Hand-over after the visit to the equipment rental firm.

They hire machines to offices, hotels and trade fairs by the week. They want a family of three wheeled indoor service robots: a tall one that receives visitors and delivers small goods, a low one that carries parcels, and a patrol robot. Hirers are untrained. Units come back scuffed and must go out again next day.

- 200 sets of three a year.
- Receiving and parcel robots: 10 kg each, in a locked compartment for a 250 x 200 x 180 mm parcel. Staff must get it open with a flat battery.
- 1 m/s, 9 hours on a charge, recharged within 7 hours.
- Their charging stations stay: two contacts, one above the other, 88 and 104 mm above the floor, 29.4 V, 6 A, with an infrared beacon.
- Dry floors with 10 mm sills, 20 mm gaps and ramps of 1 in 12. A robot holds on the ramp if power fails, and stops before stairs.
- Each turns round in a 700 mm passage. The receiving robot passes a 500 mm gap beside counters, and the parcel robot parks under a desk, 700 mm clear. The vans take 1,350 mm.
- At most 50 kg empty, for two people to lift. One person can push a dead one away.
- People shove them: each should stand a sideways push of a fifth of its weight at the top of its body. They also lean on the low one, with 150 N.
- It must feel what it touches at foot height, and stop.
- Emergency stop to ISO 13850.
- The depot changes a battery without taking the body off.
- Price about 36,000 euros a set; moulds and forms under 150,000 euros in all.

We assemble and wire in house, and have a small machine shop. Outside suppliers cover sheet metal, castings, plastics, rubber, printing, coating and circuit boards.

The designer's answer:

**One chassis for three jobs**

The worst case for the drive is the receiving robot, the "tower": about 42 kg, 52 kg laden. The "runner" (parcels) is estimated at 30 kg and the "column" (patrol) at 38 kg. Three separate chassis would suit each body a little better, but the price and the depot's spares shelf argue for one. All three share wheels, suspension, castors, battery, driver and power board. What differs is mainly the plates, outer tubs, wheel covers and charging panels, and the column's springs.

**Turning round in 700 mm**

Driven wheels at one end and castors at the other would be simpler. But the tower, with a base 451 mm long, would then swing a circle of about 780 mm. With the axle in the middle and a castor near each corner, the largest circle is the runner's, 628 mm.

Six wheels on a rigid frame lose grip as soon as castors climb a sill. So the driven wheels are sprung, with 10 mm of travel up and 8 mm down.

**Hub motors on sprung carriers**

A geared motor inboard of each wheel would fill the space where the battery lies. Hub motors leave 194 mm between their shaft ends in the tower, for a pack 130 mm wide.

The wheel is 173 mm, so 1 m/s is 110 rpm; the motor is rated at 160. On the ramp the laden tower needs 42 N to climb and 52 N to accelerate at 1 m/s². That is 94 N x 0.0865 m / 2 = 4.1 N m a wheel, before rolling drag, against 6 N m rated and 18 peak. Spring-applied brakes of 3 N m hold 2 x 3 / 0.0865 = 69 N against the same 42 N, without power.

Each motor shaft is clamped in a milled 6061 carrier, which slides on two 12 mm hardened posts in linear ball bushings. Half the laden tower's weight on one wheel, 255 N, acts 44 mm from the posts: 11 N m, or 5.6 N m a post, which is 33 MPa in the plain shaft.

**Grip or balance**

Every newton the springs give the wheels is taken from the castors, which keep a tall robot level when it brakes. In the tower four springs press with 37 N each. With 9 kg of motors and carriers, the wheels carry 234 N and the castors 178 N.

At a friction of 0.6 the wheels pull 140 N. On the move the leading castors trail inward and touch the floor 0.134 m from the axle, so they hold 178 N x 0.134 m = 24 N m against pitching. An emergency stop asks about 20, with the mass centre estimated at 0.29 m. The column needs less grip, so its springs are shorter when free.

Tower and column have 5 mm steel bottom plates to keep weight low; the runner's is aluminium. Acetal skids 12 mm above the floor pass a 10 mm sill, and catch the two tall ones when they pitch.

**Sills and gaps**

A 65 mm castor sinks only 1.6 mm into a 20 mm gap. At a 10 mm sill it needs a push of 1.04 times its load. Hitting that sill at 1 m/s puts an estimated 1,200 N on a castor. The deck that carries the castors is therefore 8 mm 6061-T6, where the other frame plates are 5 mm.

**The base is the bumper**

A rubber strip with switches would feel only what meets the strip. Instead the whole lower tub hangs on four rubber bobbins, about 5 N/mm together, and works eight switches. They open after 2.5 mm. Of the 18 mm stroke fore and aft, 15.5 remain; from 0.15 m/s at 1 m/s² a robot needs 11. The controller keeps to that speed backward and near obstacles.

A laser scanner looks out through a slit above the tub. Two floor sensors see 0.8 m ahead of the castors, and a stop from 1 m/s takes 0.5 m.

**A locker that stays shut**

The runner sets the limits, as its locker, computer and roof must all go under a desk. The clear way in is 206 mm high and about 220 wide, and the depth is 281.

A handle invites pulling, so the door is flush, with a slam latch and a spring that throws it ajar. A folded pan welded behind the 3 mm door makes a closed box against twisting. A lip covers the gap above it, so no card reaches the bolt. With a flat battery, staff unscrew the charging panel and pull a ring on a Bowden cable.

**Skins for 200 sets**

Injection moulds for shells this large would use up the tooling money. The large shells are thermoformed in 3 mm ABS, which asks for draft and rounded edges. The column's waist is 141 mm in radius under a 171 mm rim and would lock on a one-piece tool, so its body is split into front and rear halves.

The tower's plain sides are laser-cut ABS, bent hot at the corners. Its front, rear and door are powder-coated aluminium. Moulds are kept for smaller pieces, such as screen frames and the brackets that repeat. Seam ribs, charging panels and the collar of the runner's stop button are sintered nylon, without tools.

The runner's roof rests on a bent bulkhead through two ribs, because people lean there.

**Power and leads**

A 29.4 V charger means seven lithium cells in series, 25.9 V. The pack holds 20.8 Ah, or 539 Wh: 60 W on average for 9 hours.

The stop button has two contacts, each cutting its own relay. The computer stays on. Power and data rise through grommets in the plates, and motor leads hang in a loop for the suspension's travel. A lever at the back lifts both brakes by Bowden cables, so a dead robot rolls.

**Building and turning round**

Bottom plate, posts, driver, board and battery come first, then the sprung wheels. The deck closes the base and compresses the springs. The tub hangs from below on four screws reached through the castor openings, so a scuffed one can be changed without opening the chassis. Frame, door, locker and computer follow, then the shells from the bottom up, and service covers last.

The battery lifts out through deck and floor: under a lid in the lockers, or through the column's rear service opening.

**Check against the brief**

- Payload 10 kg: floors and lids are sized for it; to be tested. Parcel size: met, as above. Opening with a flat battery: met, by the ring.
- 1 m/s: met. 9 hours: missed by a column that patrols without a pause at its rated draws. Computer 25, scanners 10, display 5, cameras 4 and lifted brakes 16 make 60 W before the motors turn. The pack must grow or the draws come down; to be tested. Recharge: 3.5 hours at the full 6 A, about 5 expected with the computer on; to be tested.
- Charging contacts: met, strips at 88 and 104 mm. Infrared receivers are there for the beacon; to be tested with it.
- Ramp hold: met. Stairs: to be tested.
- 20 mm gaps: met. 10 mm sills: crossing on the move is to be tested. From rest against a sill it is missed: the laden tower needs about 144 N with its castors evenly loaded, and has 140; unevenly loaded, one pair needs more. The column has just 104 N for the 104 it needs. The laden runner is doubtful when backing, as its parcel stands behind the axle and its 30 kg may grow. Staying level costs grip, so the controller backs the robot off and takes a run, which at 0.15 m/s brings 52 x 0.15² / 2 = 0.59 J. Even with 200 N on one pair, grip lacks 1.04 x 200 - 140 = 68 N at first and nothing after 5 mm, or about 68 x 0.005 / 2 = 0.17 J. Uneven loads are to be tested.
- Passage: met, 628 mm, and about 660 mm, at the column's charging panel, with the wider bases asked for below. Counter gap: met, 410 mm, and 470 mm with the wider base. Desk: met, 616 mm at the collar of the stop button on the roof. Van: met, 1,182 mm.
- 50 kg: met by estimate, 42 kg at most. The wider bases have to be weighed again, and grips for two lifters are missing. Pushing a dead robot: met by the lever.
- Sideways push: met by the runner, with castors 150 mm out against 616 / 5 = 123, and missed by the other two. On rigid wheels the tower would tip at 412 N x 160 / 1,005 = 66 N, 16% of its weight, and the column at about 18%. As the wheels are sprung, both lean on their castors first, which stand further in, and tip sooner. Castors 1,005 / 5 = 201 mm from the tower's middle, with 65 mm outside them for swivelling and wall, would make its base 532 mm wide, too much for the counter gap. So both must stand wider and come down: the tower to under 5 x (235 - 65) = 850 mm on a base 470 mm wide, the column to under 5 x 195 = 975 mm on one of 630 mm, with its castors 195 mm out. What leaning on the springs takes off is to be tested.
- 150 N on the runner: to be tested, on the stop button's collar too.
- Touch at foot height: not yet shown in front and behind, even from 0.15 m/s. The 4 mm of stroke left over allow switches, controller and drives a lag of 0.03 s, which has to be measured; if it is longer, that speed must come down. Things taller than the tub's rim may meet the body before the stroke ends. Something low that the sensors miss may be hit faster, and then the stroke is too short. Ranging sensors low across the tub's front must slow the robot first, from at least (1 - 0.15²) / 2 = 0.49 m off, and 0.1 m more for each 0.1 s that sensing and braking lag. At the sides there are only 5 mm of stroke, and the tower's and runner's bodies stand 3 to 5 mm outside the tub. The tower's screen overhangs it by 22 mm. Walls and furniture are left to the sensors. At the sides the tubs must lead the bodies by the stroke. In turns near obstacles the controller holds the tub's rim to 0.05 m/s: the switches leave 2.5 mm there, and a stop at 1 m/s² takes 0.05² / 2 = 1.25 mm, which leaves 0.025 s for lag.
- An emergency stop while backing may lift the runner's front castors a few millimetres. One from 1 m/s may lift the rear ones: empty, its castors hold (294 - 234) x 0.138 = 8 N m, which the brakes' 69 N reach with a mass centre 0.12 m up. That centre has to be worked out, and springs or brakes weakened to suit.
- ISO 13850: to be assessed. On the column's collar a stop button would be only about 0.24 m above the floor and on the runner's back 0.5 m, below the 0.6 m that the standard recommends. So the column's sits on the front of its body, at 0.65 m, and the runner's on its roof, at 0.61 m. As people lean there, it stands in a collar as high as its head. That this keeps off a leaning arm but not a palm is to be tested. Battery change: met, as the 130 mm pack passes openings at least 138 mm wide.
- Price and tooling: not costed. The shared chassis, thermoformed shells and tool-free nylon pieces serve them.

**Changes still to come**

The changes asked for above aren't in the model that follows yet. All of them hold up its release.

- The wider and lower tower and column: their bases, frames and bodies have to be laid out anew, with locker, computer and screen in less height.
- Tubs that lead the bodies at the sides: deck, switches and bobbins move out with them, and the bobbins' screws must stay within reach through the castor openings.
- Ranging sensors across the tubs' fronts: their number, reach and places have to be worked out, clear of the castors and the stroke.
- Grips on the frame, as the tub hangs on rubber; energy for the column's 9 hours; the runner's springs or brakes.

design.py (build123d, millimetres) builds the pieces and their assembly, and ends with product, the parts list, where each made piece names the folder of its shop programs. Part 1 of 4:

FILE: design.py
"""Three indoor service robots side by side: Tower (reception and delivery), Runner (parcels) and Column (patrol).

All three stand on the same kind of chassis: two sprung hub motors between four castors, in a tub that floats as a bumper.
Each robot is drawn about the floor point under the middle of its axle, with its front toward -y.
"""

from collections import defaultdict
from contextlib import contextmanager
from functools import cache
from math import asin, atan2, cos, degrees, radians, sin, tan
from typing import NamedTuple

from build123d import *


# General
WALL = 3  # shells, mouldings and sheet panels
PLATE = 5  # frame plates
SKIN = 2  # overlays and cover glasses
LEDGE, MOULD_DRAFT = 1.5, 1  # of mouldings
BOND = 0.1  # bond line
SEAM = 0.5  # between two panels
DRAFT = 1.5  # degrees
CLEAR = {3: 3.4, 4: 4.5, 5: 5.5, 6: 6.6, 8: 8.5, 12: 12.5, 16: 16.5}  # holes for screws and threaded necks
END_THREAD, END_DRILL = 16, 20  # M6 in the ends of pillars and posts
PILOT, BOSS_D = 2.8, 7  # for 3.5 mm tapping screws
GROMMET_HOLE, LEAD_HOLE = 36, 20  # for the riser, and for a single lead
WASHER = (18, 6.4, 1.6)  # ISO 7093 M6, under screws that bear on plastic or span a spigot
HEAVY_WASHER = (17, 6.4, 3)  # DIN 7349 M6, over the guide posts' seats in the deck
INSERT_D, INSERT_HEAD = 5.6, (7, 1.5)  # headed M4 inserts, for the screws of the service covers

# Levels of the chassis
PAN_Z, PAN_GAP, PILLAR_L, SPACER_L = 25, 10, 117, 50
DECK_T = 8  # it takes the castors' blow on a 10 mm sill at 1 m/s
BOTTOM_Z = PAN_Z + WALL + PAN_GAP
BOTTOM_TOP = BOTTOM_Z + PLATE
DECK_Z = BOTTOM_TOP + PILLAR_L
DECK_TOP = DECK_Z + DECK_T
FLOOR_Z = DECK_TOP + SPACER_L
FLOOR_TOP = FLOOR_Z + PLATE

# Hub motor, carrier and suspension
WHEEL_D, TYRE_W, RIM_D, RIM_W = 173, 46, 136, 42
AXLE_Z = WHEEL_D / 2
SHAFT_D, SHAFT_FLATS, SHAFT_SHOULDER, SHAFT_END = 17, 14, 29, 63  # shoulder and end from the tyre's middle
HUB_BEARING_D, HUB_BEARING_W, HUB_BEARINGS = 35, 10, (-25, 12)  # 6003-2RS
BRAKE_WIRE_D, BRAKE_WIRE_Y = 2, 6  # the way of the brake's release wire through the shaft
CARRIER_W, CARRIER_L, CARRIER_H = 30, 136, 33
CAP_L, CAP_H, CAP_SCREW_Y, CAP_GAP = 56, 10, 19, 0.5
CARRIER_TOP = AXLE_Z + SHAFT_FLATS / 2 - CAP_GAP
GUIDE_Y, GUIDE_D, GUIDE_CHAMFER, SPIGOT_D, SPIGOT_L, SPIGOT_PLAY = 46, 12, 0.3, 9, 4.5, 0.03  # a spigot at each end locates a post in a reamed hole
BUSH_D, BUSH_L, BUSH_FLANGE, BUSH_HOLES, BUSH_SINK, BUSH_THREAD = 21, 57, (27, 42, 6), 16, 4.1, (10, 14)  # linear ball bushing LMH12L
BUSH_Z = CARRIER_TOP - CARRIER_H - BUSH_FLANGE[2]
STOP_RING_D, STOP_RING_BORE, STOP_RING_H = 20, 11.5, 3  # the rubber ring is stretched over its post
SLEEVE_D, SLEEVE_BORE, FLANGE_D, FLANGE_H = 20, 12.2, 28, 2
BUMP, DROOP = 10, BUSH_Z - BOTTOM_TOP - STOP_RING_H
SLEEVE_L = DECK_Z - BUSH_Z - BUSH_L - BUMP
SPRING_D, SPRING_WIRE, SPRING_COILS, SPRING_L = 26, 2, 10, DECK_Z - FLANGE_H - CARRIER_TOP  # 1.18 N/mm
SPRING_FREE, COLUMN_SPRING_FREE = 96, 83
HOOD_L, HOOD_R, HOOD_EDGE, HOOD_SCREW_Y, DECK_SLOT_Y, PAN_SLOT = 164, 12, 5, 71, 62, (60, 168)

# Castors and skids
CASTOR_H, CASTOR_WHEEL_D, CASTOR_RIM_D, CASTOR_WHEEL_W, CASTOR_TRAIL, CASTOR_ROOM = 85, 65, 40, 22, 20, 55
LEG_D, LEG_FLANGE_D, LEG_FLANGE_H, LEG_BOLTS, LEG_THREAD = 22, 44, 10, 11, 20
SKID_D, SKID_Z, SKID_CHAMFER = 24, 12, 3  # a skid passes over a 10 mm sill, and catches a robot that is pushed at its head
SUNK_HOLE, SUNK_HEAD = 6.4, 13.6  # ISO 10642 M6

# Bumper: the tub hangs under the deck on four slender bobbins, 5 N/mm together
STROKE, SIDE_STROKE = 18, 5  # it trips in the first 2.5; the rest stops the robot from 0.15 m/s
DECK_INSET, DECK_SHORTER = 10, 14  # from the tub's rim, and more at each end
BOBBIN_D, BOBBIN_H, STUD_L = 15, 30, 6
BUMPER_LUG, BUMPER_LUG_REACH, BUMPER_LUG_LEAN = (22, 20, 16), 22, 2
BUMP_SWITCH, BUMP_PLUNGER, FLANK_SWITCH, FLANK_PLUNGER = (20, 30, 12), 17, (20, 22, 12), 10
BUMP_X, BUMP_HOLES, BUMP_GAP, SWITCH_THREAD = 52, (6, 4), 1.5, 10

# What the bottom plate and the deck carry
PILLAR, PILLAR_AF, PILLAR_CHAMFER, SPACER = (80, 98), 13, (15.4, 1.5), (181, 96)
BATTERY, BATTERY_Y, STRAP_Y, STRAP_W, STRAP_T = (130, 130, 105), 39, 35, 25, 1.5
BATTERY_HANDLE, BATTERY_SOCKET, BATTERY_PLUG, BATTERY_PLUG_X, BATTERY_PLUG_GRIP = (82, 24), (8, 16, 8), (14, 24, 16), -52, 0.04  # XT60
BATTERY_WAY, BATTERY_NOTCH, LID, LID_SCREW = 138, (26, 24), 162, 75  # the pack lifts out through deck and floor plate; its lead stays behind in the notch
DRIVER, DRIVER_HOLES = (97, 150, 31), (35, 69)
BATTERY_STOP, BATTERY_STOP_HOLES, BATTERY_PLAY = (90, 25, 45), (DRIVER_HOLES[0], 18), 0.3  # width, foot, height
DRIVER_Y = BATTERY_Y - BATTERY[1] / 2 - BATTERY_PLAY - BATTERY_STOP_HOLES[1] - DRIVER_HOLES[1]
DRIVER_SOCKETS = {"power": (20, 48), "bus": (-20, 48), "right": (25, 10), "left": (-25, 10)}
BOARD, BOARD_Y, BOARD_HOLES, BOARD_STANDOFF = (120, 90, 1.6), 157, (54, 39), 16
BOARD_Z = BOTTOM_Z + BOARD_STANDOFF
BOARD_SOCKETS = {"battery": (-50, -20), "drive": (50, -20), "bus": (-55, 3), "left drop": (-55, 23), "right drop": (55, 23), "floor ahead": (55, 6),
                 "left bump": (-44, 38), "dock": (-33, 38), "charge": (-20, 38), "switch": (-7, 38), "stop": (7, 38), "riser": (25, 38), "right bump": (42, 38)}
MAIN_FUSE = (-34.5, -36)
STANDOFF_D, COVER_STANDOFF_THREAD = 4.2, 10
SCANNER_Y, SCANNER_BASE, SCANNER_H, SCANNER_HOLES = -140, 77, 38, ((-30, -30), (30, -30), (0, 30))
DROP_WINDOW, DROP_SEAT = 20, 16  # in the pan, and the bottom plate's margin beside a drop sensor
FLOOR_SENSOR, FLOOR_SENSOR_AT, FLOOR_SENSOR_HOLES = (35, 20, 13), (128, -168), 12
FLOOR_SENSOR_DIP, FLOOR_SENSOR_SPLAY = 15, 12  # degrees: through the scanner's slit it sees the floor 0.8 m ahead of the castors, and outside the wheels
DOCK, DOCK_Z, DOCK_HOLE, DOCK_PROUD, DOCK_FACE, DOCK_SCREWS, DOCK_SCREW_SEAT = (140, 112), 100, 100, 10, 3, (58, 44), 5
STRIP, STRIP_Z, STRIP_HOLES, DOCK_RECEIVER_Z = (70, 11, 3), (-12, 4), 14, -32
ROCKER, ROCKER_Z, ROCKER_WELL = (19, 12.7), 30, (29, 23, 7)
FREEWHEEL_X, FREEWHEEL_TURN, FREEWHEEL_D, FREEWHEEL_ROSE, FREEWHEEL_L, FREEWHEEL_PIN = 55, 90, 28, 4, 32, (0, 10)  # the lever at the back that lifts both brakes

# Frames, lockers and their doors
POST, POST_X = 20, 132
LUG, LUG_REACH, LUG_FOOT, PEG_D, PEG_HOLE = (22, 36, 12), 13, 3, 5, 5.4
LOCKER_X, LOCKER_T, TAB_L, TAB_PLAY = 119, 4, 30, 0.5
DOORWAY_X, DOORWAY_Z, LINTEL, DOOR_GAP = (-126.5, 122.5), 235, 10, 1.5  # the door lies flush in it, and shuts on the left post
HINGE_X, HINGE_OUT, HINGE_L, HINGE_PITCH, HINGE_Z, HINGE_DROP, LEAF_X, DOOR_SWING = 118, 4.5, 50, 30, 275, 75, 98, 100
PANEL_SCREW_END = 28  # from a post's ends
LATCH_X, LATCH_IN, LATCH_HOLES, BOLT_D, BOLT_DROP, BOLT_STROKE = -80, 26, 20, 8, 26, 10
STRIKER_W, STRIKER_DROP, STRIKER_L, STRIKER_H, STRIKER_HOLES = 40, 20, 36, 30, (12, 20)
EJECTOR, EJECTOR_X, EJECTOR_IN, EJECTOR_HOLES, EJECTOR_DROP, EJECTOR_STROKE = (12, 36, 26), -45, 27, 12, 20, 10
DOOR_SWITCH_X, DOOR_SWITCH_D, DOOR_SWITCH_GAP, DOOR_SWITCH_LEAD, DOOR_SWITCH_SLEEVE = -20, 8, 1, 8, (7, 14)  # the sleeve takes its lead through lip and ceiling
DOOR_PAN_X, DOOR_PAN_Z, DOOR_PAN_DROP, DOOR_PAN_DEPTH, DOOR_PAN_T = (-113, 83), 244, 56, 14, 1.5
DOOR_LIP, DOOR_LIP_GAP, DOOR_LIP_SCREWS = (232, 46, 18), 0.3, ((-108, 38), (5, 26), (100, 26))  # width, foot, height
STRIKER_EYE = BOLT_D + 2
RELEASE, RELEASE_IN, RELEASE_HOLES, RELEASE_RING = (20, 16, 14), 54, 6, 10  # the latch's hand release, from the tub's rear wall
COMPUTER, COMPUTER_HOLES, COMPUTER_SOCKETS = (132, 110, 45), (61, 40), (13, 46)
SPEAKER, SPEAKER_CONE, SPEAKER_HOLES = (70, 30, 90), 47, 22
GRILLE_D, GRILLE_PITCH = 8, 12
DEPTH_CAMERA, DEPTH_CAMERA_HOLES, BRACKET_W, BRACKET_FOOT, BRACKET_HOLES = (99, 20, 23), 22.5, 70, 32, (20, 21)
SONAR_X = 11.5
SEAM_LAP, SEAM_SCREW_Y, SEAM_BOSS_H = 14, 7, 9  # of the strips behind the shells' seams
SHORT_NECK, LONG_NECK, STOP_DEPTH, DISPLAY_BACK = 14, 20, 30, 8  # how far panel parts reach in

# Tower
TOWER_W, TOWER_L, TOWER_R = 410, 420, 50
SKIRT_INSET, SKIRT_LONGER = 3, (12, 25)  # the screen and the sides overhang the skirt; behind, it leads the panel by its stroke
TOWER_HEM, SHOULDER, KNEE, KNEE_R, NECK_TOP = 215, 608, 785, 300, 907
HEAD_W, HEAD_FRONT, HEAD_REAR, KNEE_W, KNEE_FRONT = 290, -165, 202, 296, -168
BAND_Z, BAND_TOP, TOWER_CAP_Z, TOWER_TOP, TOWER_CAP_EDGE = NECK_TOP + 0.2, 995, 987, 1005, 8
PANEL_X, CHEST_X = 145, (141, 94)  # seams of the front panels; the upper one's at the shoulder and at the head
NOTCH_Z, NOTCH_R, POCKET_BACK, POCKET_RAMP, POCKET_WALL, CORNER_SENSOR_Z = (524, 596), 6, 18, 14, 2.2, 567
TOWER_SLOT, TOWER_CAMERA_Z, TOWER_SONAR_Z = (74, 17), 439, (181, 896)
BEZEL, BEZEL_Z, BEZEL_OUT, TOWER_GLASS, TOWER_GLASS_UP = (190, 264), 722, 28, (148, 218), 11
BEZEL_SLOT, BEZEL_SLOT_Y = (32, 3), -116
CHEST_T, CHEST_SCREWS = 1.5, ((124, 624), (108, 690), (80, 861))
BEZEL_SCREW_X, BEZEL_SCREW_Z, CHEST_LEAD_Z = 84, (640, 730), 700
HEAD_CAMERA_Z, HEAD_SIDE_Y, GRILLE_Z, GRILLE_RINGS, AERIAL = 942, 35, 830, 3, (-75, -100)
SLIT_Z, SLIT_END = 194, -85  # the scanner looks out over the skirt's front
SHOULDER_PLATE_Z, HEAD_PLATE_Z = 590, TOWER_TOP - WALL - PILLAR_L - PLATE
TOWER_POST_Y, NECK_POST_X, NECK_POST_Y = TOWER_L / 2 - WALL - POST / 2, 80, (-125, 150)
TOWER_LUG_Y, HEAD_LUG_Y, CAP_PILLAR_X, CAP_PILLAR_Y = 70, (-45, 115), 95, (-55, 105)
TOWER_LOCKER_Y, TOWER_COMPUTER_Y, HEAD_RISER = -142, 10, (0, 100)
TOWER_SERVICE_Z, TOWER_SERVICE_D, TOWER_COVER_D, TOWER_COVER_SCREWS = 700, 130, 164, (52, 52)

# Runner
RUNNER_W, RUNNER_L, RUNNER_R, RUNNER_BOW, RUNNER_EDGE = 460, 480, 70, 600, 35
RUNNER_HEM, CREASE_Z, SLOPE, RIDGE_Y, RIDGE_R = 210, 458, 33, -22, 55
LEAN_Z, LEAN = 450, 16  # above this height its sides lean in
RIDGE_RISE, BACK_FALL = 2, 10  # degrees
COVER_Z, COVER_TOP, COVER_EDGE, COVER_POSTS = 178.5, 191, 9, (185, 180)
COVER_STANDOFF_L = COVER_TOP - WALL - DECK_TOP
COVER_OPENING, COVER_OPENING_Y, COVER_SPACER_HOLE = (150, 300), -35, 17  # it roofs the wheels
TUB_INSET, TUB_LONGER, COVER_INSET, COVER_LONGER = 5, (15, 21), 2, (6, 12)  # in front and behind, the tub leads all that is above it
SHIELD_X, SHIELD_CHIN, SHIELD_NECK, SHIELD_CHEEK_Z = 175, (60, 224), (70, 292), 378
TOP_PANEL_L, TOP_PANEL_R, RUNNER_GLASS, RUNNER_GLASS_AT, DOME_AT = 260, 55, (262, 146), 132, 232  # along the slope
RUNNER_WINDOW, RUNNER_CAMERA_Z, RUNNER_SONAR_Z = (104, 28), 338, (243, 392)
GLASS_LEDGE = 6
LIGHT_Z, LIGHT_H, LIGHT_X, LIGHT_END, LIGHT_PROUD = 225, 24, 88, -140, 3.5
BEACON, BEACON_NOTCH, KEY_SWITCH = (64, 34, 8), (72, 12), (-45, 498)
RUNNER_PLATE_Z, RUNNER_POST_Y, RUNNER_LOCKER_Y = 470, (-80, RUNNER_L / 2 - WALL - POST / 2), -60
RUNNER_LUG_Y, RUNNER_SPEAKER, RUNNER_COMPUTER_Y, RUNNER_FREEWHEEL_Z = (-130, -30), (205, 55), 85, 502
RUNNER_STOP, STOP_COLLAR = (110, 50), (56, WALL + 17)  # on the roof; the collar's width and height, level with the button's head
RIB_Z, RIB_WEB, RIB_DEPTH, RIB_SCREW_Z = 240, 4, 26, (255, 340, 425)
BULKHEAD, BULKHEAD_FEET, BULKHEAD_SCREW_X, BULKHEAD_SCREW_Z = (280, 28, 115), ((40, 19), (100, 19)), (30, 125), 581  # width, foot, height
BULKHEAD_WINDOW, BULKHEAD_WINDOW_Z = (150, 42), 548  # for the leads

# Column
COLUMN_D, RIM_TRIM = 520, (6, 8, 1.5)  # the bright bead on the tub's rim: width, height, back
COLUMN_FREEWHEEL_Z, COLUMN_STOP = 860, (650, -45)  # the stop button's height, and degrees round from +x
COLLAR = ((254, 206), (253, 218), (222, 254), (214, 261), (213, 276))  # radius, height
COLLAR_TOP, COLLAR_OPENING, COLLAR_POSTS = COLLAR[-1][1], 175, 192
WAIST_R, WAIST, TAPER, TAPER_BLEND, FLARE_R, RIM_Z = 141, (900, 955), 11, 1950, 365, 1100
RIM_R, COLUMN_TOP, CROWN_R = 172, 1118, 75
STEM_X, STEM_Z, FUNNEL_Z, SURROUND_X, SURROUND_TOP = 35, 322, (603, 700), 100, 1009
CASE, CASE_AT, COLUMN_GLASS = (182, 270), (-176, 858), (168, 254)
POD, POD_CAMERA_Z, POD_SEAT = ((19, -31), (33, 28)), 1072, 3.4  # its outline about the lens
PUCK_D, PUCK_H, PUCK_WINDOW, PUCK_HOLES = 84, 64, (18, 52), 30
SHELF_Z, SHELF_R, COLUMN_PLATE_Z, COLUMN_PLATE_R, COLUMN_FLOOR_R = 600, 150, COLUMN_TOP - WALL - PILLAR_L - PLATE, 131, 232
LOWER_POST, UPPER_POST, CROWN_PILLAR, COLUMN_SPEAKER_Y = (90, 85), (88, 45), 42, 108
HEM_PEG_R, HEAD_LUG_R, COLUMN_LUG_ANGLE = 196, 120, 42
SEAM_STRIP_Z, SEAM_STRIP_L, SEAM_SCREW_UP = (290, 621), 329, (30, 165, 300)
COLUMN_SERVICE_Z, COLUMN_SERVICE, COLUMN_VENT_X = (375, 695), (144, 130), (48, 60)  # for the battery, and for the computer's plugs
COLUMN_COVER_W, COLUMN_COVER_Z, COLUMN_COVER_SCREW_X, COLUMN_COVER_SCREW_Z = 190, (295, 775), 83, (315, 535, 755)


class Robot(NamedTuple):
    name: str
    at: tuple  # where it stands
    tub_top: float
    tub_draft: float
    tub_edge: float
    plate_inset: float  # of the bottom plate from the tub's rim
    track: float  # wheels and castors stand as far out as the tub allows
    castor: tuple
    skid: tuple  # ahead and behind; the low runner needs none
    riser: tuple  # where the cables go up
    drop: tuple  # drop sensors
    flank: float  # how far from the axle the flank switches meet the tub
    mount: float

    @property
    def carrier_x(self):
        return self.track / 2 - SHAFT_SHOULDER - CARRIER_W / 2

    @property
    def slot_x(self):
        return self.track / 2 - SHAFT_SHOULDER - 1

    @property
    def guides(self):
        return corners(self.carrier_x, GUIDE_Y)

    @property
    def skids(self):
        return [(0, y) for y in self.skid]

    @property
    def cover_posts(self):
        return corners(*COVER_POSTS) if self is RUNNER else corners(self.track / 2, HOOD_SCREW_Y)


TOWER = Robot("Tower", (-980, 220), 213, DRAFT, 12, 26, 320, (137, 154), (-180, 190), (150, 112), (70, 181), 138, 162)
RUNNER = Robot("Runner", (10, -35), 177, 3, 15, 29, 350, (150, 158), (), (150, 110), (88, 200), 122, 150)
COLUMN = Robot("Column", (666, 150), 193, DRAFT, 35, 36, 400, (118, 152), (-212, 212), (112, 0), (67, 202), 130, 180)

UP, DOWN, FRONT, REAR, LEFT, RIGHT = (0, 0, 1), (0, 0, -1), (0, -1, 0), (0, 1, 0), (-1, 0, 0), (1, 0, 0)
STANDING = (Align.CENTER, Align.CENTER, Align.MIN)
HANGING = (Align.CENTER, Align.CENTER, Align.MAX)
FAR = 600


# ---------------------------------------------------------------- Places and features

def pair(x, *rest):
    return [(-x, *rest), (x, *rest)]


def corners(x, y, about=(0, 0)):
    return [(about[0] + i * x, about[1] + j * y) for j in (-1, 1) for i in (-1, 1)]


def polar(radius, *angles):
    return [(radius * cos(radians(a)), radius * sin(radians(a))) for a in angles]


def level(z):
    return Plane.XY.offset(z)


def upright(z, points):
    return [Location((x, y, z)) for x, y in points]


def inverted(z, points):
    return [Location((x, y, z), (180, 0, 0)) for x, y in points]


def seen_on(spot, points):
    """Where points of a placed part lie in the plan."""
    return [tuple((spot * Pos(*point)).position)[:2] for point in points]


def facing(point, normal):
    """A place on a wall: z points out of it, x is level."""
    across = Vector(UP).cross(Vector(normal))
    return Plane(point, x_dir=across if across.length > 0.001 else RIGHT, z_dir=normal).location


def on_skin(body, inside, way):
    """The place where a line from inside a body comes out through its skin."""
    hits = body.solid().find_intersection_points(Axis(inside, way))
    return facing(*max(hits, key=lambda hit: hit[0].dot(Vector(way))))


def behind(spot, depth):
    """The place on the other side of a wall, facing inward."""
    return spot * Location((0, 0, -depth), (180, 0, 0))


def grille(spot, rings=2):
    """Rings of holes for sound or air."""
    steps = range(-rings, rings + 1)
    rows = [(GRILLE_PITCH * (i + j / 2), GRILLE_PITCH * j * sin(radians(60))) for i in steps for j in steps if abs(i + j) <= rings]
    return [(spot * Pos(x, y), GRILLE_D) for x, y in rows]


def punch(diameter, points):
    """Holes in the sketch that is being drawn."""
    with Locations(*points):
        Circle(diameter / 2, mode=Mode.SUBTRACT)


def drill(holes):
    """Holes (place, diameter) through the wall of the shell that is being built."""
    for diameter in {d for _, d in holes}:
        with Locations(*[spot for spot, d in holes if d == diameter]):
            Cylinder(diameter / 2, 20, mode=Mode.SUBTRACT)


def tap(spots, size, pitch, thread, depth):
    """Blind threads in the piece that is being built; each place looks out of its hole."""
    core = (size - pitch) / 2
    with Locations(*spots):
        Cylinder(size / 2, thread, align=HANGING, mode=Mode.SUBTRACT)
        Cylinder(core, depth, align=HANGING, mode=Mode.SUBTRACT)
        with Locations((0, 0, -depth)):
            Cone(0, core, core / tan(radians(59)), align=HANGING, mode=Mode.SUBTRACT)


def opening(size, z):
    """Seen from the front: x across, y the height."""
    with BuildSketch() as outline:
        with Locations((0, z)):
            RectangleRounded(*size, 8)
    return outline.sketch


def keep_between(low, high):
    with Locations((0, 0, low)):
        Box(2 * FAR, 2 * FAR, high - low, align=STANDING, mode=Mode.INTERSECT)


def round_at(sketch, radius, *points):
    fillet([sketch.vertices().sort_by_distance((*p, 0))[0] for p in points], radius)


# ---------------------------------------------------------------- Skins: each with an inset, which gives the room inside

def tower_plan(inset, longer=(0, 0)):
    with BuildSketch() as plan:
        with Locations((0, (longer[1] - longer[0]) / 2)):
            RectangleRounded(TOWER_W - 2 * inset, TOWER_L + sum(longer) - 2 * inset, TOWER_R - inset)
    return plan.sketch


def head_plan(inset):
    with BuildSketch() as plan:
        with Locations((0, (HEAD_FRONT + HEAD_REAR) / 2)):
            RectangleRounded(HEAD_W - 2 * inset, HEAD_REAR - HEAD_FRONT - 2 * inset, TOWER_R - inset)
    return plan.sketch


def runner_plan(inset, half=0, longer=(0, 0)):
    """Bowed in front, flat behind. The plan of the front (-1) or rear (1) half narrows toward its own end."""
    x, spread = RUNNER_W / 2 - inset, half * tan(radians(DRAFT))
    front, rear = -RUNNER_L / 2 - longer[0] - 10, RUNNER_L / 2 + longer[1] - inset
    with BuildSketch() as plan:
        Polygon((-x + spread * front, front), (x - spread * front, front), (x - spread * rear, rear), (-x + spread * rear, rear), align=None)
        with Locations((0, RUNNER_BOW - RUNNER_L / 2 - longer[0])):
            Circle(RUNNER_BOW - inset, mode=Mode.INTERSECT)
        fillet(plan.vertices(), RUNNER_R - inset)
    return plan.sketch


def tub_plan(robot, inset):
    if robot is TOWER:
        return tower_plan(inset + SKIRT_INSET, SKIRT_LONGER)
    if robot is RUNNER:
        return runner_plan(inset + TUB_INSET, 0, TUB_LONGER)
    with BuildSketch() as plan:
        Circle(COLUMN_D / 2 - inset)
    return plan.sketch


def deck_plan(robot, inset=0):
    """What stays clear of the tub at both ends of its stroke."""
    with BuildSketch() as plan:
        add(Pos(0, DECK_SHORTER) * tub_plan(robot, DECK_INSET + inset))
        add(Pos(0, -DECK_SHORTER) * tub_plan(robot, DECK_INSET + inset), mode=Mode.INTERSECT)
    return plan.sketch


@cache
def tub_body(robot, inset):
    """The tub, drawn on 15 past its rim."""
    top = robot.tub_top + 15
    with BuildPart() as body:
        with BuildSketch(Plane((0, 0, top), x_dir=LEFT, z_dir=DOWN)):
            add(tub_plan(robot, inset - 15 * tan(radians(robot.tub_draft))))
        extrude(amount=top - PAN_Z - inset, taper=robot.tub_draft)
        fillet(body.faces().sort_by(Axis.Z)[0].edges(), robot.tub_edge - inset)
    return body.part


def tray_body(plan, rim, top, edge, inset, draft):
    """A tray, open downward and drawn on 12 past its rim."""
    with BuildPart() as body:
        with BuildSketch(level(rim - 12)):
            add(plan(inset - 12 * tan(radians(draft))))
        extrude(amount=top - inset - rim + 12, taper=draft)
        fillet(body.faces().sort_by(Axis.Z)[-1].edges(), edge - inset)
    return body.part


@cache
def tower_lower(inset):
    with BuildPart() as body:
        with BuildSketch(level(TOWER_HEM - 30)):
            add(tower_plan(inset))
        extrude(amount=SHOULDER - TOWER_HEM + 60)
    return body.part


def knee_line(at_shoulder, at_knee, at_top):
    """One side of the tower's neck, drawn on past its ends: (across, height) from below."""
    below, above = 20 / (KNEE - SHOULDER), 30 / (NECK_TOP - KNEE)
    return [(at_shoulder + (at_shoulder - at_knee) * below, SHOULDER - 20), (at_knee, KNEE), (at_top + (at_top - at_knee) * above, NECK_TOP + 30)]


def neck_outline(at_shoulder, at_knee, at_top, inset=0):
    side = knee_line(at_shoulder, at_knee, at_top)
    with BuildSketch() as outline:
        Polygon(*side, *[(-x, z) for x, z in reversed(side)], align=None)
        round_at(outline, KNEE_R, *pair(at_knee, KNEE))
        if inset:
            offset(amount=-inset, kind=Kind.INTERSECTION)
    return outline.sketch


@cache
def tower_upper(inset):
    rear = knee_line(TOWER_L / 2, TOWER_L / 2 + (HEAD_REAR - TOWER_L / 2) * (KNEE - SHOULDER) / (NECK_TOP - SHOULDER), HEAD_REAR)
    with BuildPart() as body:
        with BuildSketch(Plane.XZ):
            add(neck_outline(TOWER_W / 2, KNEE_W / 2, HEAD_W / 2, inset))
        extrude(amount=FAR, both=True)
        with BuildSketch(Plane.YZ) as side:
            Polygon(rear[0], rear[2], *reversed(knee_line(-TOWER_L / 2, KNEE_FRONT, HEAD_FRONT)), align=None)
            round_at(side, KNEE_R, (KNEE_FRONT, KNEE))
            if inset:
                offset(amount=-inset, kind=Kind.INTERSECTION)
        extrude(amount=FAR, both=True, mode=Mode.INTERSECT)
        fillet([edge for edge in body.edges() if edge.bounding_box().size.Z > 1], TOWER_R - inset)
    return body.part


@cache
def tower_cap_body(inset):
    lap = -WALL - BOND - (BAND_TOP - TOWER_CAP_Z) * tan(radians(DRAFT))
    return tray_body(lambda more: head_plan(lap + more), TOWER_CAP_Z, TOWER_TOP, TOWER_CAP_EDGE, inset, DRAFT)


@cache
def cover_body(inset):
    return tray_body(lambda more: runner_plan(COVER_INSET + more, 0, COVER_LONGER), COVER_Z, COVER_TOP, COVER_EDGE, inset, 3)


@cache
def hood_body(robot, inset):
    def plan(more):
        with BuildSketch() as outline:
            add(deck_plan(robot, more))
            with Locations((robot.slot_x - WALL + more, 0)):
                Rectangle(FAR, HOOD_L - 2 * more, align=(Align.MIN, Align.CENTER), mode=Mode.INTERSECT)
            fillet(outline.vertices(), HOOD_R - more)
        return outline.sketch
    return tray_body(plan, DECK_TOP, COVER_TOP, HOOD_EDGE, inset, 3)


SLOPE_PLANE = Plane((0, -RUNNER_L / 2, CREASE_Z), x_dir=RIGHT, z_dir=(0, -sin(radians(SLOPE)), cos(radians(SLOPE))))


@cache
def runner_body(inset, half):
    """The front (-1) or rear (1) half of the runner, drawn on 15 past its seam and 30 past its hem."""
    def slope(y):
        return y, CREASE_Z + (y + RUNNER_L / 2) * tan(radians(SLOPE))
    ridge, seam, end = slope(RIDGE_Y)[1] - RIDGE_Y * tan(radians(RIDGE_RISE)), -half * 60, half * 300
    with BuildPart() as body:
        with BuildSketch(Plane.YZ) as side:
            if half < 0:
                Polygon((end, 0), (seam, 0), (seam, ridge + seam * tan(radians(RIDGE_RISE))), slope(RIDGE_Y), slope(end), align=None)
                round_at(side, RIDGE_R, slope(RIDGE_Y))
            else:
                Polygon((seam, 0), (end, 0), *[(y, ridge - y * tan(radians(BACK_FALL))) for y in (end, seam)], align=None)
            offset(amount=-RUNNER_EDGE, kind=Kind.INTERSECTION)
        extrude(amount=FAR, both=True)
        extrude(runner_plan(RUNNER_EDGE, half), amount=2 * FAR, mode=Mode.INTERSECT)
        for hand in (-1, 1):
            inward = (-hand, -half * tan(radians(DRAFT)), -tan(radians(LEAN)))
            split(bisect_by=Plane((hand * (RUNNER_W / 2 - RUNNER_EDGE), 0, LEAN_Z), z_dir=inward))
        offset(amount=RUNNER_EDGE - inset)  # the sharp core grows to size, which rounds all its edges
        with Locations((0, half * (FAR / 2 - 15), RUNNER_HEM - 30)):
            Box(FAR, FAR, FAR, align=STANDING, mode=Mode.INTERSECT)
    return body.part


def column_point(z, inset=0):
    """(radius, height) on the column's side: a cone that blends into the waist, then the flare."""
    blend_z = WAIST[0] - TAPER_BLEND * sin(radians(TAPER))
    if z < blend_z:
        lean, radius = radians(TAPER), column_point(blend_z)[0] + (blend_z - z) * tan(radians(TAPER))
    else:
        arc, run = (TAPER_BLEND, WAIST[0] - z) if z < WAIST[0] else (FLARE_R, min(WAIST[1] - z, 0))
        lean = atan2(run, (arc ** 2 - run ** 2) ** 0.5)
        radius = WAIST_R + arc * (1 - cos(lean))
    return radius - inset * cos(lean), z - inset * sin(lean)


def column_outline(inset):
    """Half of the column's section, drawn on 25 past hem and rim."""
    heights = (COLLAR_TOP - 25, WAIST[0] - TAPER_BLEND * sin(radians(TAPER)), *WAIST, RIM_Z + 25)
    hem, blend, low, high, rim = [column_point(z, inset) for z in heights]
    with BuildSketch(Plane.XZ) as outline:
        with BuildLine():
            Polyline(rim, (0, rim[1]), (0, hem[1]), hem, blend)
            RadiusArc(blend, low, TAPER_BLEND + inset)
            Line(low, high)
            RadiusArc(high, rim, FLARE_R + inset)
        make_face()
    return outline.sketch


@cache
def column_body(inset):
    with BuildPart() as body:
        revolve(column_outline(inset), Axis.Z)
    return body.part


def turned_body(side, radii, inset):
    """A dish, open downward and drawn on 12 past its rim; side is (radius, height) from the rim up, radii round its corners."""
    side = [(side[0][0] + 1, side[0][1] - 12 - inset), *side[1:]]
    with BuildPart() as body:
        with BuildSketch(Plane.XZ) as section:
            Polygon(*side, *[(-r, z) for r, z in reversed(side)], align=None)
            for (r, z), radius in zip(side[1:], radii):
                round_at(section, radius, *pair(r, z))
            if inset:
                offset(amount=-inset, kind=Kind.INTERSECTION)
            split(bisect_by=Plane.YZ)
        revolve(axis=Axis.Z)
    return body.part


@cache
def collar_body(inset):
    return turned_body(COLLAR, (25, 25, 8, 6), inset)


@cache
def column_cap_body(inset):
    return turned_body(((RIM_R, RIM_Z), (RIM_R, RIM_Z + 6), (CROWN_R, COLUMN_TOP)), (5, 60), inset)


# ---------------------------------------------------------------- Chassis but for the tubs

def wheel_slots(robot, half_length):
    """Room for both tyres in the sketch that is being drawn."""
    with Locations(*pair(robot.slot_x + FAR / 2, 0)):
        RectangleRounded(FAR, 2 * half_length, 8, mode=Mode.SUBTRACT)


def pan_openings(robot):
    """The openings in a tub's pan, and how far up its rounded edge they are cut."""
    with BuildSketch() as openings:
        with Locations(*pair(robot.track / 2, 0)):
            RectangleRounded(*PAN_SLOT, 12)
        for diameter, points in ((2 * CASTOR_ROOM + 4, corners(*robot.castor)), (DROP_WINDOW, corners(*robot.drop))):
            with Locations(*points):
                Circle(diameter / 2)
        for point in robot.skids:
            with Locations(point):
                RectangleRounded(SKID_D + 2 * SIDE_STROKE, SKID_D + 2 * STROKE, SKID_D / 2)
    return openings.sketch, min(robot.tub_edge, 22)


def rim_notch(robot):
    """What is routed off a tub's rim, seen from above, and the height that is left there."""
    width, end, z = (2 * FAR, SLIT_END, SLIT_Z) if robot is TOWER else (BEACON_NOTCH[0], -RUNNER_L / 4, robot.tub_top - BEACON_NOTCH[1])
    with BuildSketch() as notch:
        with Locations((0, end)):
            Rectangle(width, FAR, align=(Align.CENTER, Align.MAX))
    return notch.sketch, z


def dock_spot(robot):
    return facing(on_skin(tub_body(robot, 0), (0, 0, DOCK_Z), REAR).position, REAR)


def dock_screw_spots(robot):
    return [on_skin(tub_body(robot, 0), (x, 0, DOCK_Z + z), REAR) for x, z in corners(*DOCK_SCREWS)]


def skirt_sonar_spots():
    return [on_skin(tub_body(TOWER, 0), p, FRONT) for p in pair(SONAR_X, 0, TOWER_SONAR_Z[0])]


def tub_holes(robot):
    holes = [(spot, INSERT_D) for spot in dock_screw_spots(robot)]
    return holes + [(dock_spot(robot), DOCK_HOLE)] + [(spot, CLEAR[12]) for spot in skirt_sonar_spots() if robot is TOWER]


def tub(robot):
    with BuildPart() as part:
        add(tub_body(robot, 0))
        add(tub_body(robot, WALL), mode=Mode.SUBTRACT)
        keep_between(0, robot.tub_top)
        openings, depth = pan_openings(robot)
        extrude(openings, amount=PAN_Z + depth, mode=Mode.SUBTRACT)
        if robot is not COLUMN:
            notch, z = rim_notch(robot)
            extrude(Pos(0, 0, z) * notch, amount=FAR, mode=Mode.SUBTRACT)
        drill(tub_holes(robot))
    return part.part


def make_tower_skirt():
    return tub(TOWER)


def make_runner_tub():
    return tub(RUNNER)


def make_column_tub():
    return tub(COLUMN)


def strap_places():
    return [BATTERY_Y - STRAP_Y, BATTERY_Y + STRAP_Y]


def battery_stop_spots():
    """The front one stands on the driver's flange, and shares its screws."""
    reach = BATTERY[1] / 2 + BATTERY_PLAY
    return [Location((0, BATTERY_Y - reach, BOTTOM_TOP + WALL), (0, 0, 180)), Pos(0, BATTERY_Y + reach, BOTTOM_TOP)]


def driver_and_stop_screws():
    """In pairs, from the front."""
    return corners(*DRIVER_HOLES, (0, DRIVER_Y)) + seen_on(battery_stop_spots()[1], pair(*BATTERY_STOP_HOLES))


def bottom_plate(robot):
    """A spine between the wheels, with a tongue between each pair of castors. In the two tall robots it is of steel."""
    with BuildPart() as part:
        with BuildSketch() as outline:
            Rectangle(2 * (robot.drop[0] + DROP_SEAT), FAR)
            Rectangle(2 * robot.slot_x, 2 * robot.castor[1])
            add(tub_plan(robot, robot.plate_inset), mode=Mode.INTERSECT)
            for x, y in corners(*robot.castor):
                SlotCenterPoint((2 * x, y), (x, y), 2 * CASTOR_ROOM, mode=Mode.SUBTRACT)
            fillet(outline.edges().filter_by(GeomType.LINE).vertices(), 3)
            punch(SPIGOT_D, robot.guides)
            punch(CLEAR[6], corners(*PILLAR))
            punch(CLEAR[12], corners(*robot.drop))
            punch(4, driver_and_stop_screws())
            punch(STANDOFF_D, corners(*BOARD_HOLES, (0, BOARD_Y)))
            with Locations(*corners((BATTERY[0] + PLATE) / 2, STRAP_Y, (0, BATTERY_Y))):
                RectangleRounded(PLATE, STRAP_W + 4, 1.5, mode=Mode.SUBTRACT)
        extrude(amount=PLATE)
        for spot in upright(PLATE, robot.skids):
            with Locations(spot):
                CounterSinkHole(SUNK_HOLE / 2, SUNK_HEAD / 2, counter_sink_angle=90)
    return part.part


def make_tower_bottom_plate():
    return bottom_plate(TOWER)


def make_runner_bottom_plate():
    return bottom_plate(RUNNER)


def make_column_bottom_plate():
    return bottom_plate(COLUMN)


def switch_spot(robot, inside, way, size, plunger):
    """A switch hangs under the deck, with its plunger just clear of the tub's wall."""
    wall = on_skin(tub_body(robot, WALL), (*inside, DECK_Z - size[2] / 2), way)
    out = wall.z_axis.direction
    return Location((wall.position.X, wall.position.Y, DECK_Z), (0, 0, degrees(atan2(out.X, -out.Y)))) * Pos(0, size[1] / 2 + plunger + BUMP_GAP)


@cache
def bump_spots(robot):
    return [switch_spot(robot, inside, way, BUMP_SWITCH, BUMP_PLUNGER) for way in (FRONT, REAR) for inside in pair(BUMP_X, 0)]


@cache
def flank_spots(robot):
    return [switch_spot(robot, (0, y), way, FLANK_SWITCH, FLANK_PLUNGER) for way in (LEFT, RIGHT) for y, in pair(robot.flank)]


def bump_screws(robot):
    return [p for spot in bump_spots(robot) + flank_spots(robot) for p in seen_on(spot, pair(*BUMP_HOLES))]


@cache
def bumper_lug_spots(robot):
    """Sole up on the tub's flanks, where a driver reaches their screws through the castors' openings."""
    spots, sole = [], DECK_Z - BOBBIN_H
    bow = BUMPER_LUG[1] ** 2 / (4 * COLUMN_D) if robot is COLUMN else 0
    gap = BOND / 2 + bow + BUMPER_LUG[2] / 2 * tan(radians(abs(robot.tub_draft - BUMPER_LUG_LEAN)))
    for side, y in corners(1, robot.mount):
        wall = on_skin(tub_body(robot, WALL), (0, y, sole - BUMPER_LUG[2] / 2), (side, 0, 0))
        out = wall.z_axis.direction
        spots.append(Plane((wall.position.X, wall.position.Y, sole), x_dir=(out.X, out.Y, 0), z_dir=DOWN).location * Pos(-BUMPER_LUG_REACH - gap, 0))
    return spots


def bobbins(robot):
    return [(spot.position.X, spot.position.Y) for spot in bumper_lug_spots(robot)]


def make_bumper_lug():
    """Its back leans with the tubs' walls, so that one moulding fits all three."""
    back = Location((BUMPER_LUG_REACH, 0, BUMPER_LUG[2] / 2), (0, -BUMPER_LUG_LEAN, 0))
    with BuildPart() as room:
        with Locations(back):
            Box(FAR, FAR, FAR, align=(Align.MAX, Align.CENTER, Align.CENTER))
    return lug("screw", BUMPER_LUG_REACH - WALL, room.part, BUMPER_LUG)


def scanner_screws():
    return [(x, SCANNER_Y + y) for x, y in SCANNER_HOLES]


def leg_screws(robot):
    return [p for about in corners(*robot.castor) for p in corners(LEG_BOLTS, LEG_BOLTS, about)]


def beacon_screws():
    return pair(22, TUB_INSET - TUB_LONGER[0] - RUNNER_L / 2 + BEACON[1])


def release_spot(robot):
    return Pos(0, round(dock_spot(robot).position.Y) - RELEASE_IN, DECK_Z)


def release_screws(robot):
    return seen_on(release_spot(robot), pair(RELEASE_HOLES, 0))


def battery_way():
    """In the plate that is being drawn."""
    with Locations((0, BATTERY_Y)):
        RectangleRounded(BATTERY_WAY, BATTERY_WAY, 5, mode=Mode.SUBTRACT)


def deck(robot):
    with BuildPart() as part:
        with BuildSketch():
            add(deck_plan(robot))
            wheel_slots(robot, DECK_SLOT_Y)
            battery_way()
            with Locations((BOARD_SOCKETS["battery"][0], BATTERY_Y + BATTERY_WAY / 2)):
                RectangleRounded(BATTERY_NOTCH[0], 2 * BATTERY_NOTCH[1], 10, mode=Mode.SUBTRACT)
            punch(SPIGOT_D, robot.guides)
            punch(CLEAR[6], corners(*PILLAR) + corners(*SPACER))
            punch(CLEAR[5], leg_screws(robot))
            punch(CLEAR[3], scanner_screws() + bump_screws(robot))
            punch(4, robot.cover_posts + bobbins(robot))
            punch(GROMMET_HOLE, [robot.riser])
            if robot is not COLUMN:
                punch(CLEAR[3], release_screws(robot))
            if robot is RUNNER:
                punch(CLEAR[3], beacon_screws())
        extrude(amount=DECK_T)
    return part.part


def make_tower_deck():
    return deck(TOWER)


def make_runner_deck():
    return deck(RUNNER)


def make_column_deck():
    return deck(COLUMN)


def hood_holes(robot):
    return [(spot, CLEAR[4]) for spot in upright(COVER_TOP, robot.cover_posts[1::2])]


def wheel_hood(robot):
    """Keeps fingers that come through the scanner's slit off the right tyre; turned round, it fits the left one."""
    with BuildPart() as part:
        add(hood_body(robot, 0))
        add(hood_body(robot, WALL), mode=Mode.SUBTRACT)
        keep_between(DECK_TOP + BOND, COVER_TOP + 1)
        drill(hood_holes(robot))
    return part.part


def make_tower_wheel_hood():
    return wheel_hood(TOWER)


def make_column_wheel_hood():
    return wheel_hood(COLUMN)


def make_battery_stop():
    with BuildPart() as part:
        add(angle_bracket(*BATTERY_STOP))
        drill([(spot, CLEAR[4]) for spot in upright(0, pair(*BATTERY_STOP_HOLES))])
    return part.part


def make_skid():
    with BuildPart() as part:
        Cylinder(SKID_D / 2, BOTTOM_Z - SKID_Z, align=STANDING)
        chamfer(part.edges().group_by(Axis.Z)[0], SKID_CHAMFER)
        tap(upright(BOTTOM_Z - SKID_Z, [(0, 0)]), 6, 1, END_THREAD, END_DRILL)
    return part.part


def make_scanner_seat():
    with BuildPart() as part:
        with BuildSketch():
            RectangleRounded(SCANNER_BASE, SCANNER_BASE, 8)
            punch(CLEAR[3], SCANNER_HOLES)
            Circle(18, mode=Mode.SUBTRACT)
        extrude(amount=PLATE)
    return part.part


def distance_piece(length):
    """Hexagonal, so that a spanner holds it against its screws."""
    radius, size = PILLAR_CHAMFER[0] / 2, PILLAR_CHAMFER[1]
    with BuildPart() as part:
        Cylinder(radius, length, align=STANDING)
        chamfer(part.edges().filter_by(GeomType.CIRCLE), size)
        with BuildSketch():
            RegularPolygon(PILLAR_AF / 2, 6, major_radius=False)
        extrude(amount=length, mode=Mode.INTERSECT)
        tap(upright(length, [(0, 0)]) + inverted(0, [(0, 0)]), 6, 1, END_THREAD, END_DRILL)
    return part.part


def make_pillar():
    return distance_piece(PILLAR_L)


def make_spacer():
    return distance_piece(SPACER_L)


def make_guide_post():
    """Hardened and ground shaft, which stands on its lower shoulder."""
    with BuildPart() as part:
        Cylinder(GUIDE_D / 2, PILLAR_L, align=STANDING)
        with Locations((0, 0, -SPIGOT_L)):
            Cylinder((SPIGOT_D - SPIGOT_PLAY) / 2, PILLAR_L + 2 * SPIGOT_L, align=STANDING)
        rims = part.edges().filter_by(GeomType.CIRCLE)
        chamfer([rim for rim in rims if rim.radius > SPIGOT_D / 2 or not 0 <= round(rim.center().Z) <= PILLAR_L], GUIDE_CHAMFER)
        tap(upright(PILLAR_L + SPIGOT_L, [(0, 0)]) + inverted(-SPIGOT_L, [(0, 0)]), 6, 1, END_THREAD, END_DRILL)
    return part.part


def make_castor_leg():
    length = DECK_Z - CASTOR_H
    with BuildPart() as part:
        Cylinder(LEG_D / 2, length, align=STANDING)
        with Locations((0, 0, length)):
            Cylinder(LEG_FLANGE_D / 2, LEG_FLANGE_H, align=HANGING)
        rims = part.edges().filter_by(GeomType.CIRCLE).group_by(Axis.Z)
        fillet(rims[1].sort_by(SortBy.RADIUS)[0], 3)
        chamfer(rims[0] + rims[-1], 0.5)
        tap(inverted(0, [(0, 0)]), 10, 1.5, LEG_THREAD, LEG_THREAD + 6)
        with Locations(*upright(length, corners(LEG_BOLTS, LEG_BOLTS))):
            Hole(2.5)
    return part.part


def bush_screws():
    return [(0, y + aside) for y, in pair(GUIDE_Y) for aside, in pair(BUSH_HOLES)]


def make_carrier():
    """It hangs from z = 0. The shaft lies on its lower flat in the slot, and the cap draws down on the upper one."""
    with BuildPart() as part:
        with BuildSketch():
            RectangleRounded(CARRIER_W, CARRIER_L, 5)
            punch(BUSH_D, [(0, -GUIDE_Y), (0, GUIDE_Y)])
        extrude(amount=-CARRIER_H)
        chamfer(part.faces().sort_by(Axis.Z)[0].inner_wires().edges(), 0.5)
        Box(CARRIER_W, SHAFT_D + 0.1, SHAFT_FLATS - CAP_GAP, align=HANGING, mode=Mode.SUBTRACT)
        with Locations((0, -CAP_SCREW_Y), (0, CAP_SCREW_Y)):
            Hole(3)
        tap(inverted(-CARRIER_H, bush_screws()), 4, 0.7, *BUSH_THREAD)
    return part.part


def make_carrier_cap():
    with BuildPart() as part:
        with BuildSketch():
            RectangleRounded(CARRIER_W, CAP_L, 3)
            punch(CLEAR[6], [(0, -CAP_SCREW_Y), (0, CAP_SCREW_Y)])
        extrude(amount=CAP_H)
    return part.part


def ring(outside, bore, height):
    with BuildPart() as part:
        with BuildSketch():
            Circle(outside / 2)
            Circle(bore / 2, mode=Mode.SUBTRACT)
        extrude(amount=height)
    return part.part


def make_spring():  # drawn as the room that its coils take
    return ring(SPRING_D, SPRING_D - 2 * SPRING_WIRE, SPRING_L)


def make_column_spring():  # shorter when free
    return make_spring()


def make_stop_ring():
    return ring(STOP_RING_D, STOP_RING_BORE, STOP_RING_H)

def make_spring_sleeve():
    """Guides the spring; its lower end is the wheel's upper stop."""
    with BuildPart() as part:
        Cylinder(SLEEVE_D / 2, SLEEVE_L, align=HANGING)
        Cylinder(FLANGE_D / 2, FLANGE_H, align=HANGING)
        chamfer(part.edges().filter_by(GeomType.CIRCLE).group_by(Axis.Z)[0], 0.5)
        Hole(SLEEVE_BORE / 2)
    return part.part


def make_power_board():
    with BuildPart() as part:
        with BuildSketch():
            RectangleRounded(*BOARD[:2], 3)
            punch(3.2, corners(*BOARD_HOLES))
            punch(2.4, [MAIN_FUSE])  # the peg of its holder
        extrude(amount=BOARD[2])
    return part.part


def dock_panel(robot):
    """The hatch in front of fuses, plugs and the door's release. It carries the charging strips, the docking receiver and, in a well, the main switch."""
    to_panel, block = dock_spot(robot).inverse(), 2 * (DOCK[0] / 2 - DOCK_SCREWS[0] + BOSS_D)
    with BuildPart() as part:
        with BuildSketch(level(DOCK_PROUD)):
            RectangleRounded(*DOCK, 8)
        extrude(amount=-3 * DOCK_PROUD)
        fillet(part.faces().sort_by(Axis.Z)[-1].edges(), 1.5)
        with BuildSketch(level(DOCK_PROUD - DOCK_FACE)):
            Rectangle(DOCK[0] - 2 * WALL, DOCK[1] - 2 * WALL)
            with Locations(*corners(DOCK[0] / 2, DOCK[1] / 2)):
                RectangleRounded(block, block, 6, mode=Mode.SUBTRACT)
        extrude(amount=-3 * DOCK_PROUD, mode=Mode.SUBTRACT)
        add(to_panel * tub_body(robot, 0), mode=Mode.SUBTRACT)
        with Locations((0, ROCKER_Z, DOCK_PROUD)):
            Box(ROCKER_WELL[0] + 2 * SKIN, ROCKER_WELL[1] + 2 * SKIN, ROCKER_WELL[2] + SKIN, align=HANGING)
            Box(*ROCKER_WELL, align=HANGING, mode=Mode.SUBTRACT)
        with BuildSketch(level(DOCK_PROUD)):
            with Locations(*[p for z in STRIP_Z for p in pair(STRIP_HOLES, z)]):
                Circle(CLEAR[3] / 2)
            with Locations((0, DOCK_RECEIVER_Z)):
                Circle(CLEAR[12] / 2)
            with Locations((0, ROCKER_Z)):
                Rectangle(*ROCKER)
        extrude(amount=-2 * DOCK_PROUD, mode=Mode.SUBTRACT)
        with Locations(*[to_panel * spot * Pos(0, 0, DOCK_SCREW_SEAT) for spot in dock_screw_spots(robot)]):
            Cylinder(CLEAR[4] / 2, 2 * DOCK_PROUD, mode=Mode.SUBTRACT)
            Cylinder(CLEAR[8] / 2, 3 * DOCK_PROUD, align=STANDING, mode=Mode.SUBTRACT)
    return part.part


def make_tower_dock_panel():
    return dock_panel(TOWER)


def make_runner_dock_panel():
    return dock_panel(RUNNER)


def make_column_dock_panel():
    return dock_panel(COLUMN)


def make_contact_strip():
    with BuildPart() as part:
        with BuildSketch():
            SlotOverall(*STRIP[:2])
            punch(3, pair(STRIP_HOLES, 0))
        extrude(amount=STRIP[2])
    return part.part


# ---------------------------------------------------------------- Frames, lockers and doors

class Locker(NamedTuple):
    front: float  # middle of its front wall
    rear: float  # outer face of the robot's back
    ceiling: float
    screws: int  # of a panel, on each post

    @property
    def side_length(self):
        return self.rear - WALL - POST - self.front - 3

    @property
    def side_y(self):
        return self.front + LOCKER_T / 2 + BOND + self.side_length / 2

    @property
    def hinges(self):
        return HINGE_Z, self.ceiling - HINGE_DROP

    @property
    def hinge_screws(self):
        return [z + way * HINGE_PITCH / 2 for z in self.hinges for way in (-1, 1)]

    @property
    def panel_screws(self):
        low, high = FLOOR_TOP + PANEL_SCREW_END, self.ceiling - PANEL_SCREW_END
        return [low + k * (high - low) / (self.screws - 1) for k in range(self.screws)]

    def screw_spots(self, y, way):
        return [facing(p, way) for z in self.panel_screws for p in pair(POST_X, y, z)]

    @property
    def latch(self):
        return LATCH_X, self.rear - WALL - LATCH_IN

    @property
    def lip(self):
        return Location((0, self.rear - WALL - DOOR_LIP_GAP, self.ceiling), (180, 0, 0))

    @property
    def ejector(self):
        return Pos(EJECTOR_X, self.rear - WALL - EJECTOR_IN, self.ceiling - WALL)

    @property
    def door_switch(self):
        return self.ejector * Pos(DOOR_SWITCH_X - EJECTOR_X, 0)

    @property
    def ejector_screws(self):
        """With those of the door switch."""
        return [p for spot in (self.ejector, self.door_switch) for p in seen_on(spot, [(0, y) for y, in pair(EJECTOR_HOLES)])]


TOWER_LOCKER = Locker(TOWER_LOCKER_Y, TOWER_L / 2, SHOULDER_PLATE_Z, 5)
RUNNER_LOCKER = Locker(RUNNER_LOCKER_Y, RUNNER_L / 2, RUNNER_PLATE_Z, 3)
LOCKER_FRONT_L = 2 * LOCKER_X + LOCKER_T


def locker_slots(locker):
    """Slots for the tabs of a locker's walls, in the plate that is being drawn."""
    with Locations(*corners(LOCKER_X, locker.side_length / 4, (0, locker.side_y))):
        Rectangle(LOCKER_T + TAB_PLAY, TAB_L + TAB_PLAY, mode=Mode.SUBTRACT)
    with Locations(*pair(LOCKER_FRONT_L / 4, locker.front)):
        Rectangle(TAB_L + TAB_PLAY, LOCKER_T + TAB_PLAY, mode=Mode.SUBTRACT)


def latch_holes(locker):
    punch(CLEAR[BOLT_D], [locker.latch])
    punch(4, [(LATCH_X + x, y) for x, y in pair(LATCH_HOLES, locker.latch[1])])
    punch(CLEAR[3], locker.ejector_screws)
    punch(4, seen_on(locker.lip, DOOR_LIP_SCREWS))
    punch(DOOR_SWITCH_LEAD, seen_on(locker.door_switch, [(0, 0)]))


def floor_sensor_spots():
    return [Location((x, y, FLOOR_Z), (0, 0, FLOOR_SENSOR_SPLAY * (1 if x > 0 else -1))) for x, y in pair(*FLOOR_SENSOR_AT)]


def floor_sensor_screws():
    return [p for spot in floor_sensor_spots() for p in seen_on(spot, pair(FLOOR_SENSOR_HOLES, 0))]


def lid_screws():
    return corners(LID_SCREW, LID_SCREW, (0, BATTERY_Y))


def floor_holes(robot):
    """What all three floor plates have, in the one that is being drawn."""
    battery_way()
    punch(CLEAR[6], corners(*SPACER))
    punch(CLEAR[3], floor_sensor_screws())
    punch(GROMMET_HOLE, [robot.riser])


def make_battery_lid():
    with BuildPart() as part:
        with BuildSketch():
            RectangleRounded(LID, LID, 6)
            punch(CLEAR[4], corners(LID_SCREW, LID_SCREW))
        extrude(amount=WALL)
    return part.part


def locker_wall(length, locker):
    height = locker.ceiling - FLOOR_TOP - TAB_PLAY
    with BuildPart() as part:
        with BuildSketch():
            Rectangle(length, height, align=(Align.CENTER, Align.MIN))
            with Locations(*pair(length / 4, height / 2)):
                RectangleRounded(TAB_L, height + 2 * (PLATE - 1), 1.5)
        extrude(amount=LOCKER_T)
    return part.part


def make_tower_locker_side():
    return locker_wall(TOWER_LOCKER.side_length, TOWER_LOCKER)


def make_tower_locker_front():
    return locker_wall(LOCKER_FRONT_L, TOWER_LOCKER)


def make_runner_locker_side():
    return locker_wall(RUNNER_LOCKER.side_length, RUNNER_LOCKER)


def make_runner_locker_front():
    return locker_wall(LOCKER_FRONT_L, RUNNER_LOCKER)


def post_holes(locker):
    """Front to back for the panels, and across for the hinges."""
    return [facing((0, -POST / 2, z - FLOOR_TOP), FRONT) for z in locker.panel_screws] + [facing((POST / 2, 0, z - FLOOR_TOP), RIGHT) for z in locker.hinge_screws]


def square_post(locker):
    length = locker.ceiling - FLOOR_TOP
    with BuildPart() as part:
        Box(POST, POST, length, align=STANDING)
        tap(upright(length, [(0, 0)]) + inverted(0, [(0, 0)]), 6, 1, END_THREAD, END_DRILL)
        with Locations(*post_holes(locker)):
            Hole(2)
    return part.part


def make_tower_post():
    return square_post(TOWER_LOCKER)


def make_neck_post():
    return profile_post(HEAD_PLATE_Z - SHOULDER_PLATE_Z - PLATE)


def make_runner_post():
    return square_post(RUNNER_LOCKER)


def slot_profile():
    """20 x 20 aluminium profile with 6 mm slots and a 5 mm core hole."""
    with BuildSketch() as section:
        RectangleRounded(POST, POST, 1.5)
        with PolarLocations(0, 4):
            Polygon((11, 3), (8.2, 3), (8.2, 5.5), (6.7, 5.5), (4.5, 3.3), (4.5, -3.3), (6.7, -5.5), (8.2, -5.5), (8.2, -3), (11, -3), align=None, mode=Mode.SUBTRACT)
        Circle(2.5, mode=Mode.SUBTRACT)
    return section.sketch


def profile_post(length):
    with BuildPart() as part:
        extrude(slot_profile(), amount=length)
        with Locations(*upright(length, [(0, 0)]), *inverted(0, [(0, 0)])):
            Cylinder(3, END_THREAD, align=HANGING, mode=Mode.SUBTRACT)
    return part.part


def make_column_lower_post():
    return profile_post(SHELF_Z - FLOOR_TOP)


def make_column_upper_post():
    return profile_post(COLUMN_PLATE_Z - SHELF_Z - PLATE)


def doorway(locker, inset=0):
    """Seen from the front: x across, y the height."""
    with BuildSketch() as outline:
        with Locations((DOORWAY_X[0] + inset, DOORWAY_Z + inset)):
            RectangleRounded(DOORWAY_X[1] - DOORWAY_X[0] - 2 * inset, locker.ceiling - LINTEL - DOORWAY_Z - 2 * inset, 8 - inset, align=(Align.MIN, Align.MIN))
    return outline.sketch


def striker_screws(locker):
    return [(LATCH_X + x, locker.ceiling - STRIKER_DROP - z) for x, z in pair(*STRIKER_HOLES)]


def door(locker):
    """The hinges' leaves pass through the notches, and are screwed from inside."""
    with BuildPart() as part:
        with BuildSketch():
            add(doorway(locker, DOOR_GAP))
            with Locations(*[(HINGE_X - WALL, z) for z in locker.hinges]):
                Rectangle(POST, HINGE_L + 1, align=(Align.MIN, Align.CENTER), mode=Mode.SUBTRACT)
            punch(3, [(LEAF_X, z) for z in locker.hinge_screws] + striker_screws(locker))
        extrude(amount=WALL)
    return part.part


def make_tower_door():
    return door(TOWER_LOCKER)


def make_runner_door():
    return door(RUNNER_LOCKER)


def door_pan_size(locker):
    return DOOR_PAN_X[1] - DOOR_PAN_X[0], locker.ceiling - DOOR_PAN_DROP - DOOR_PAN_Z
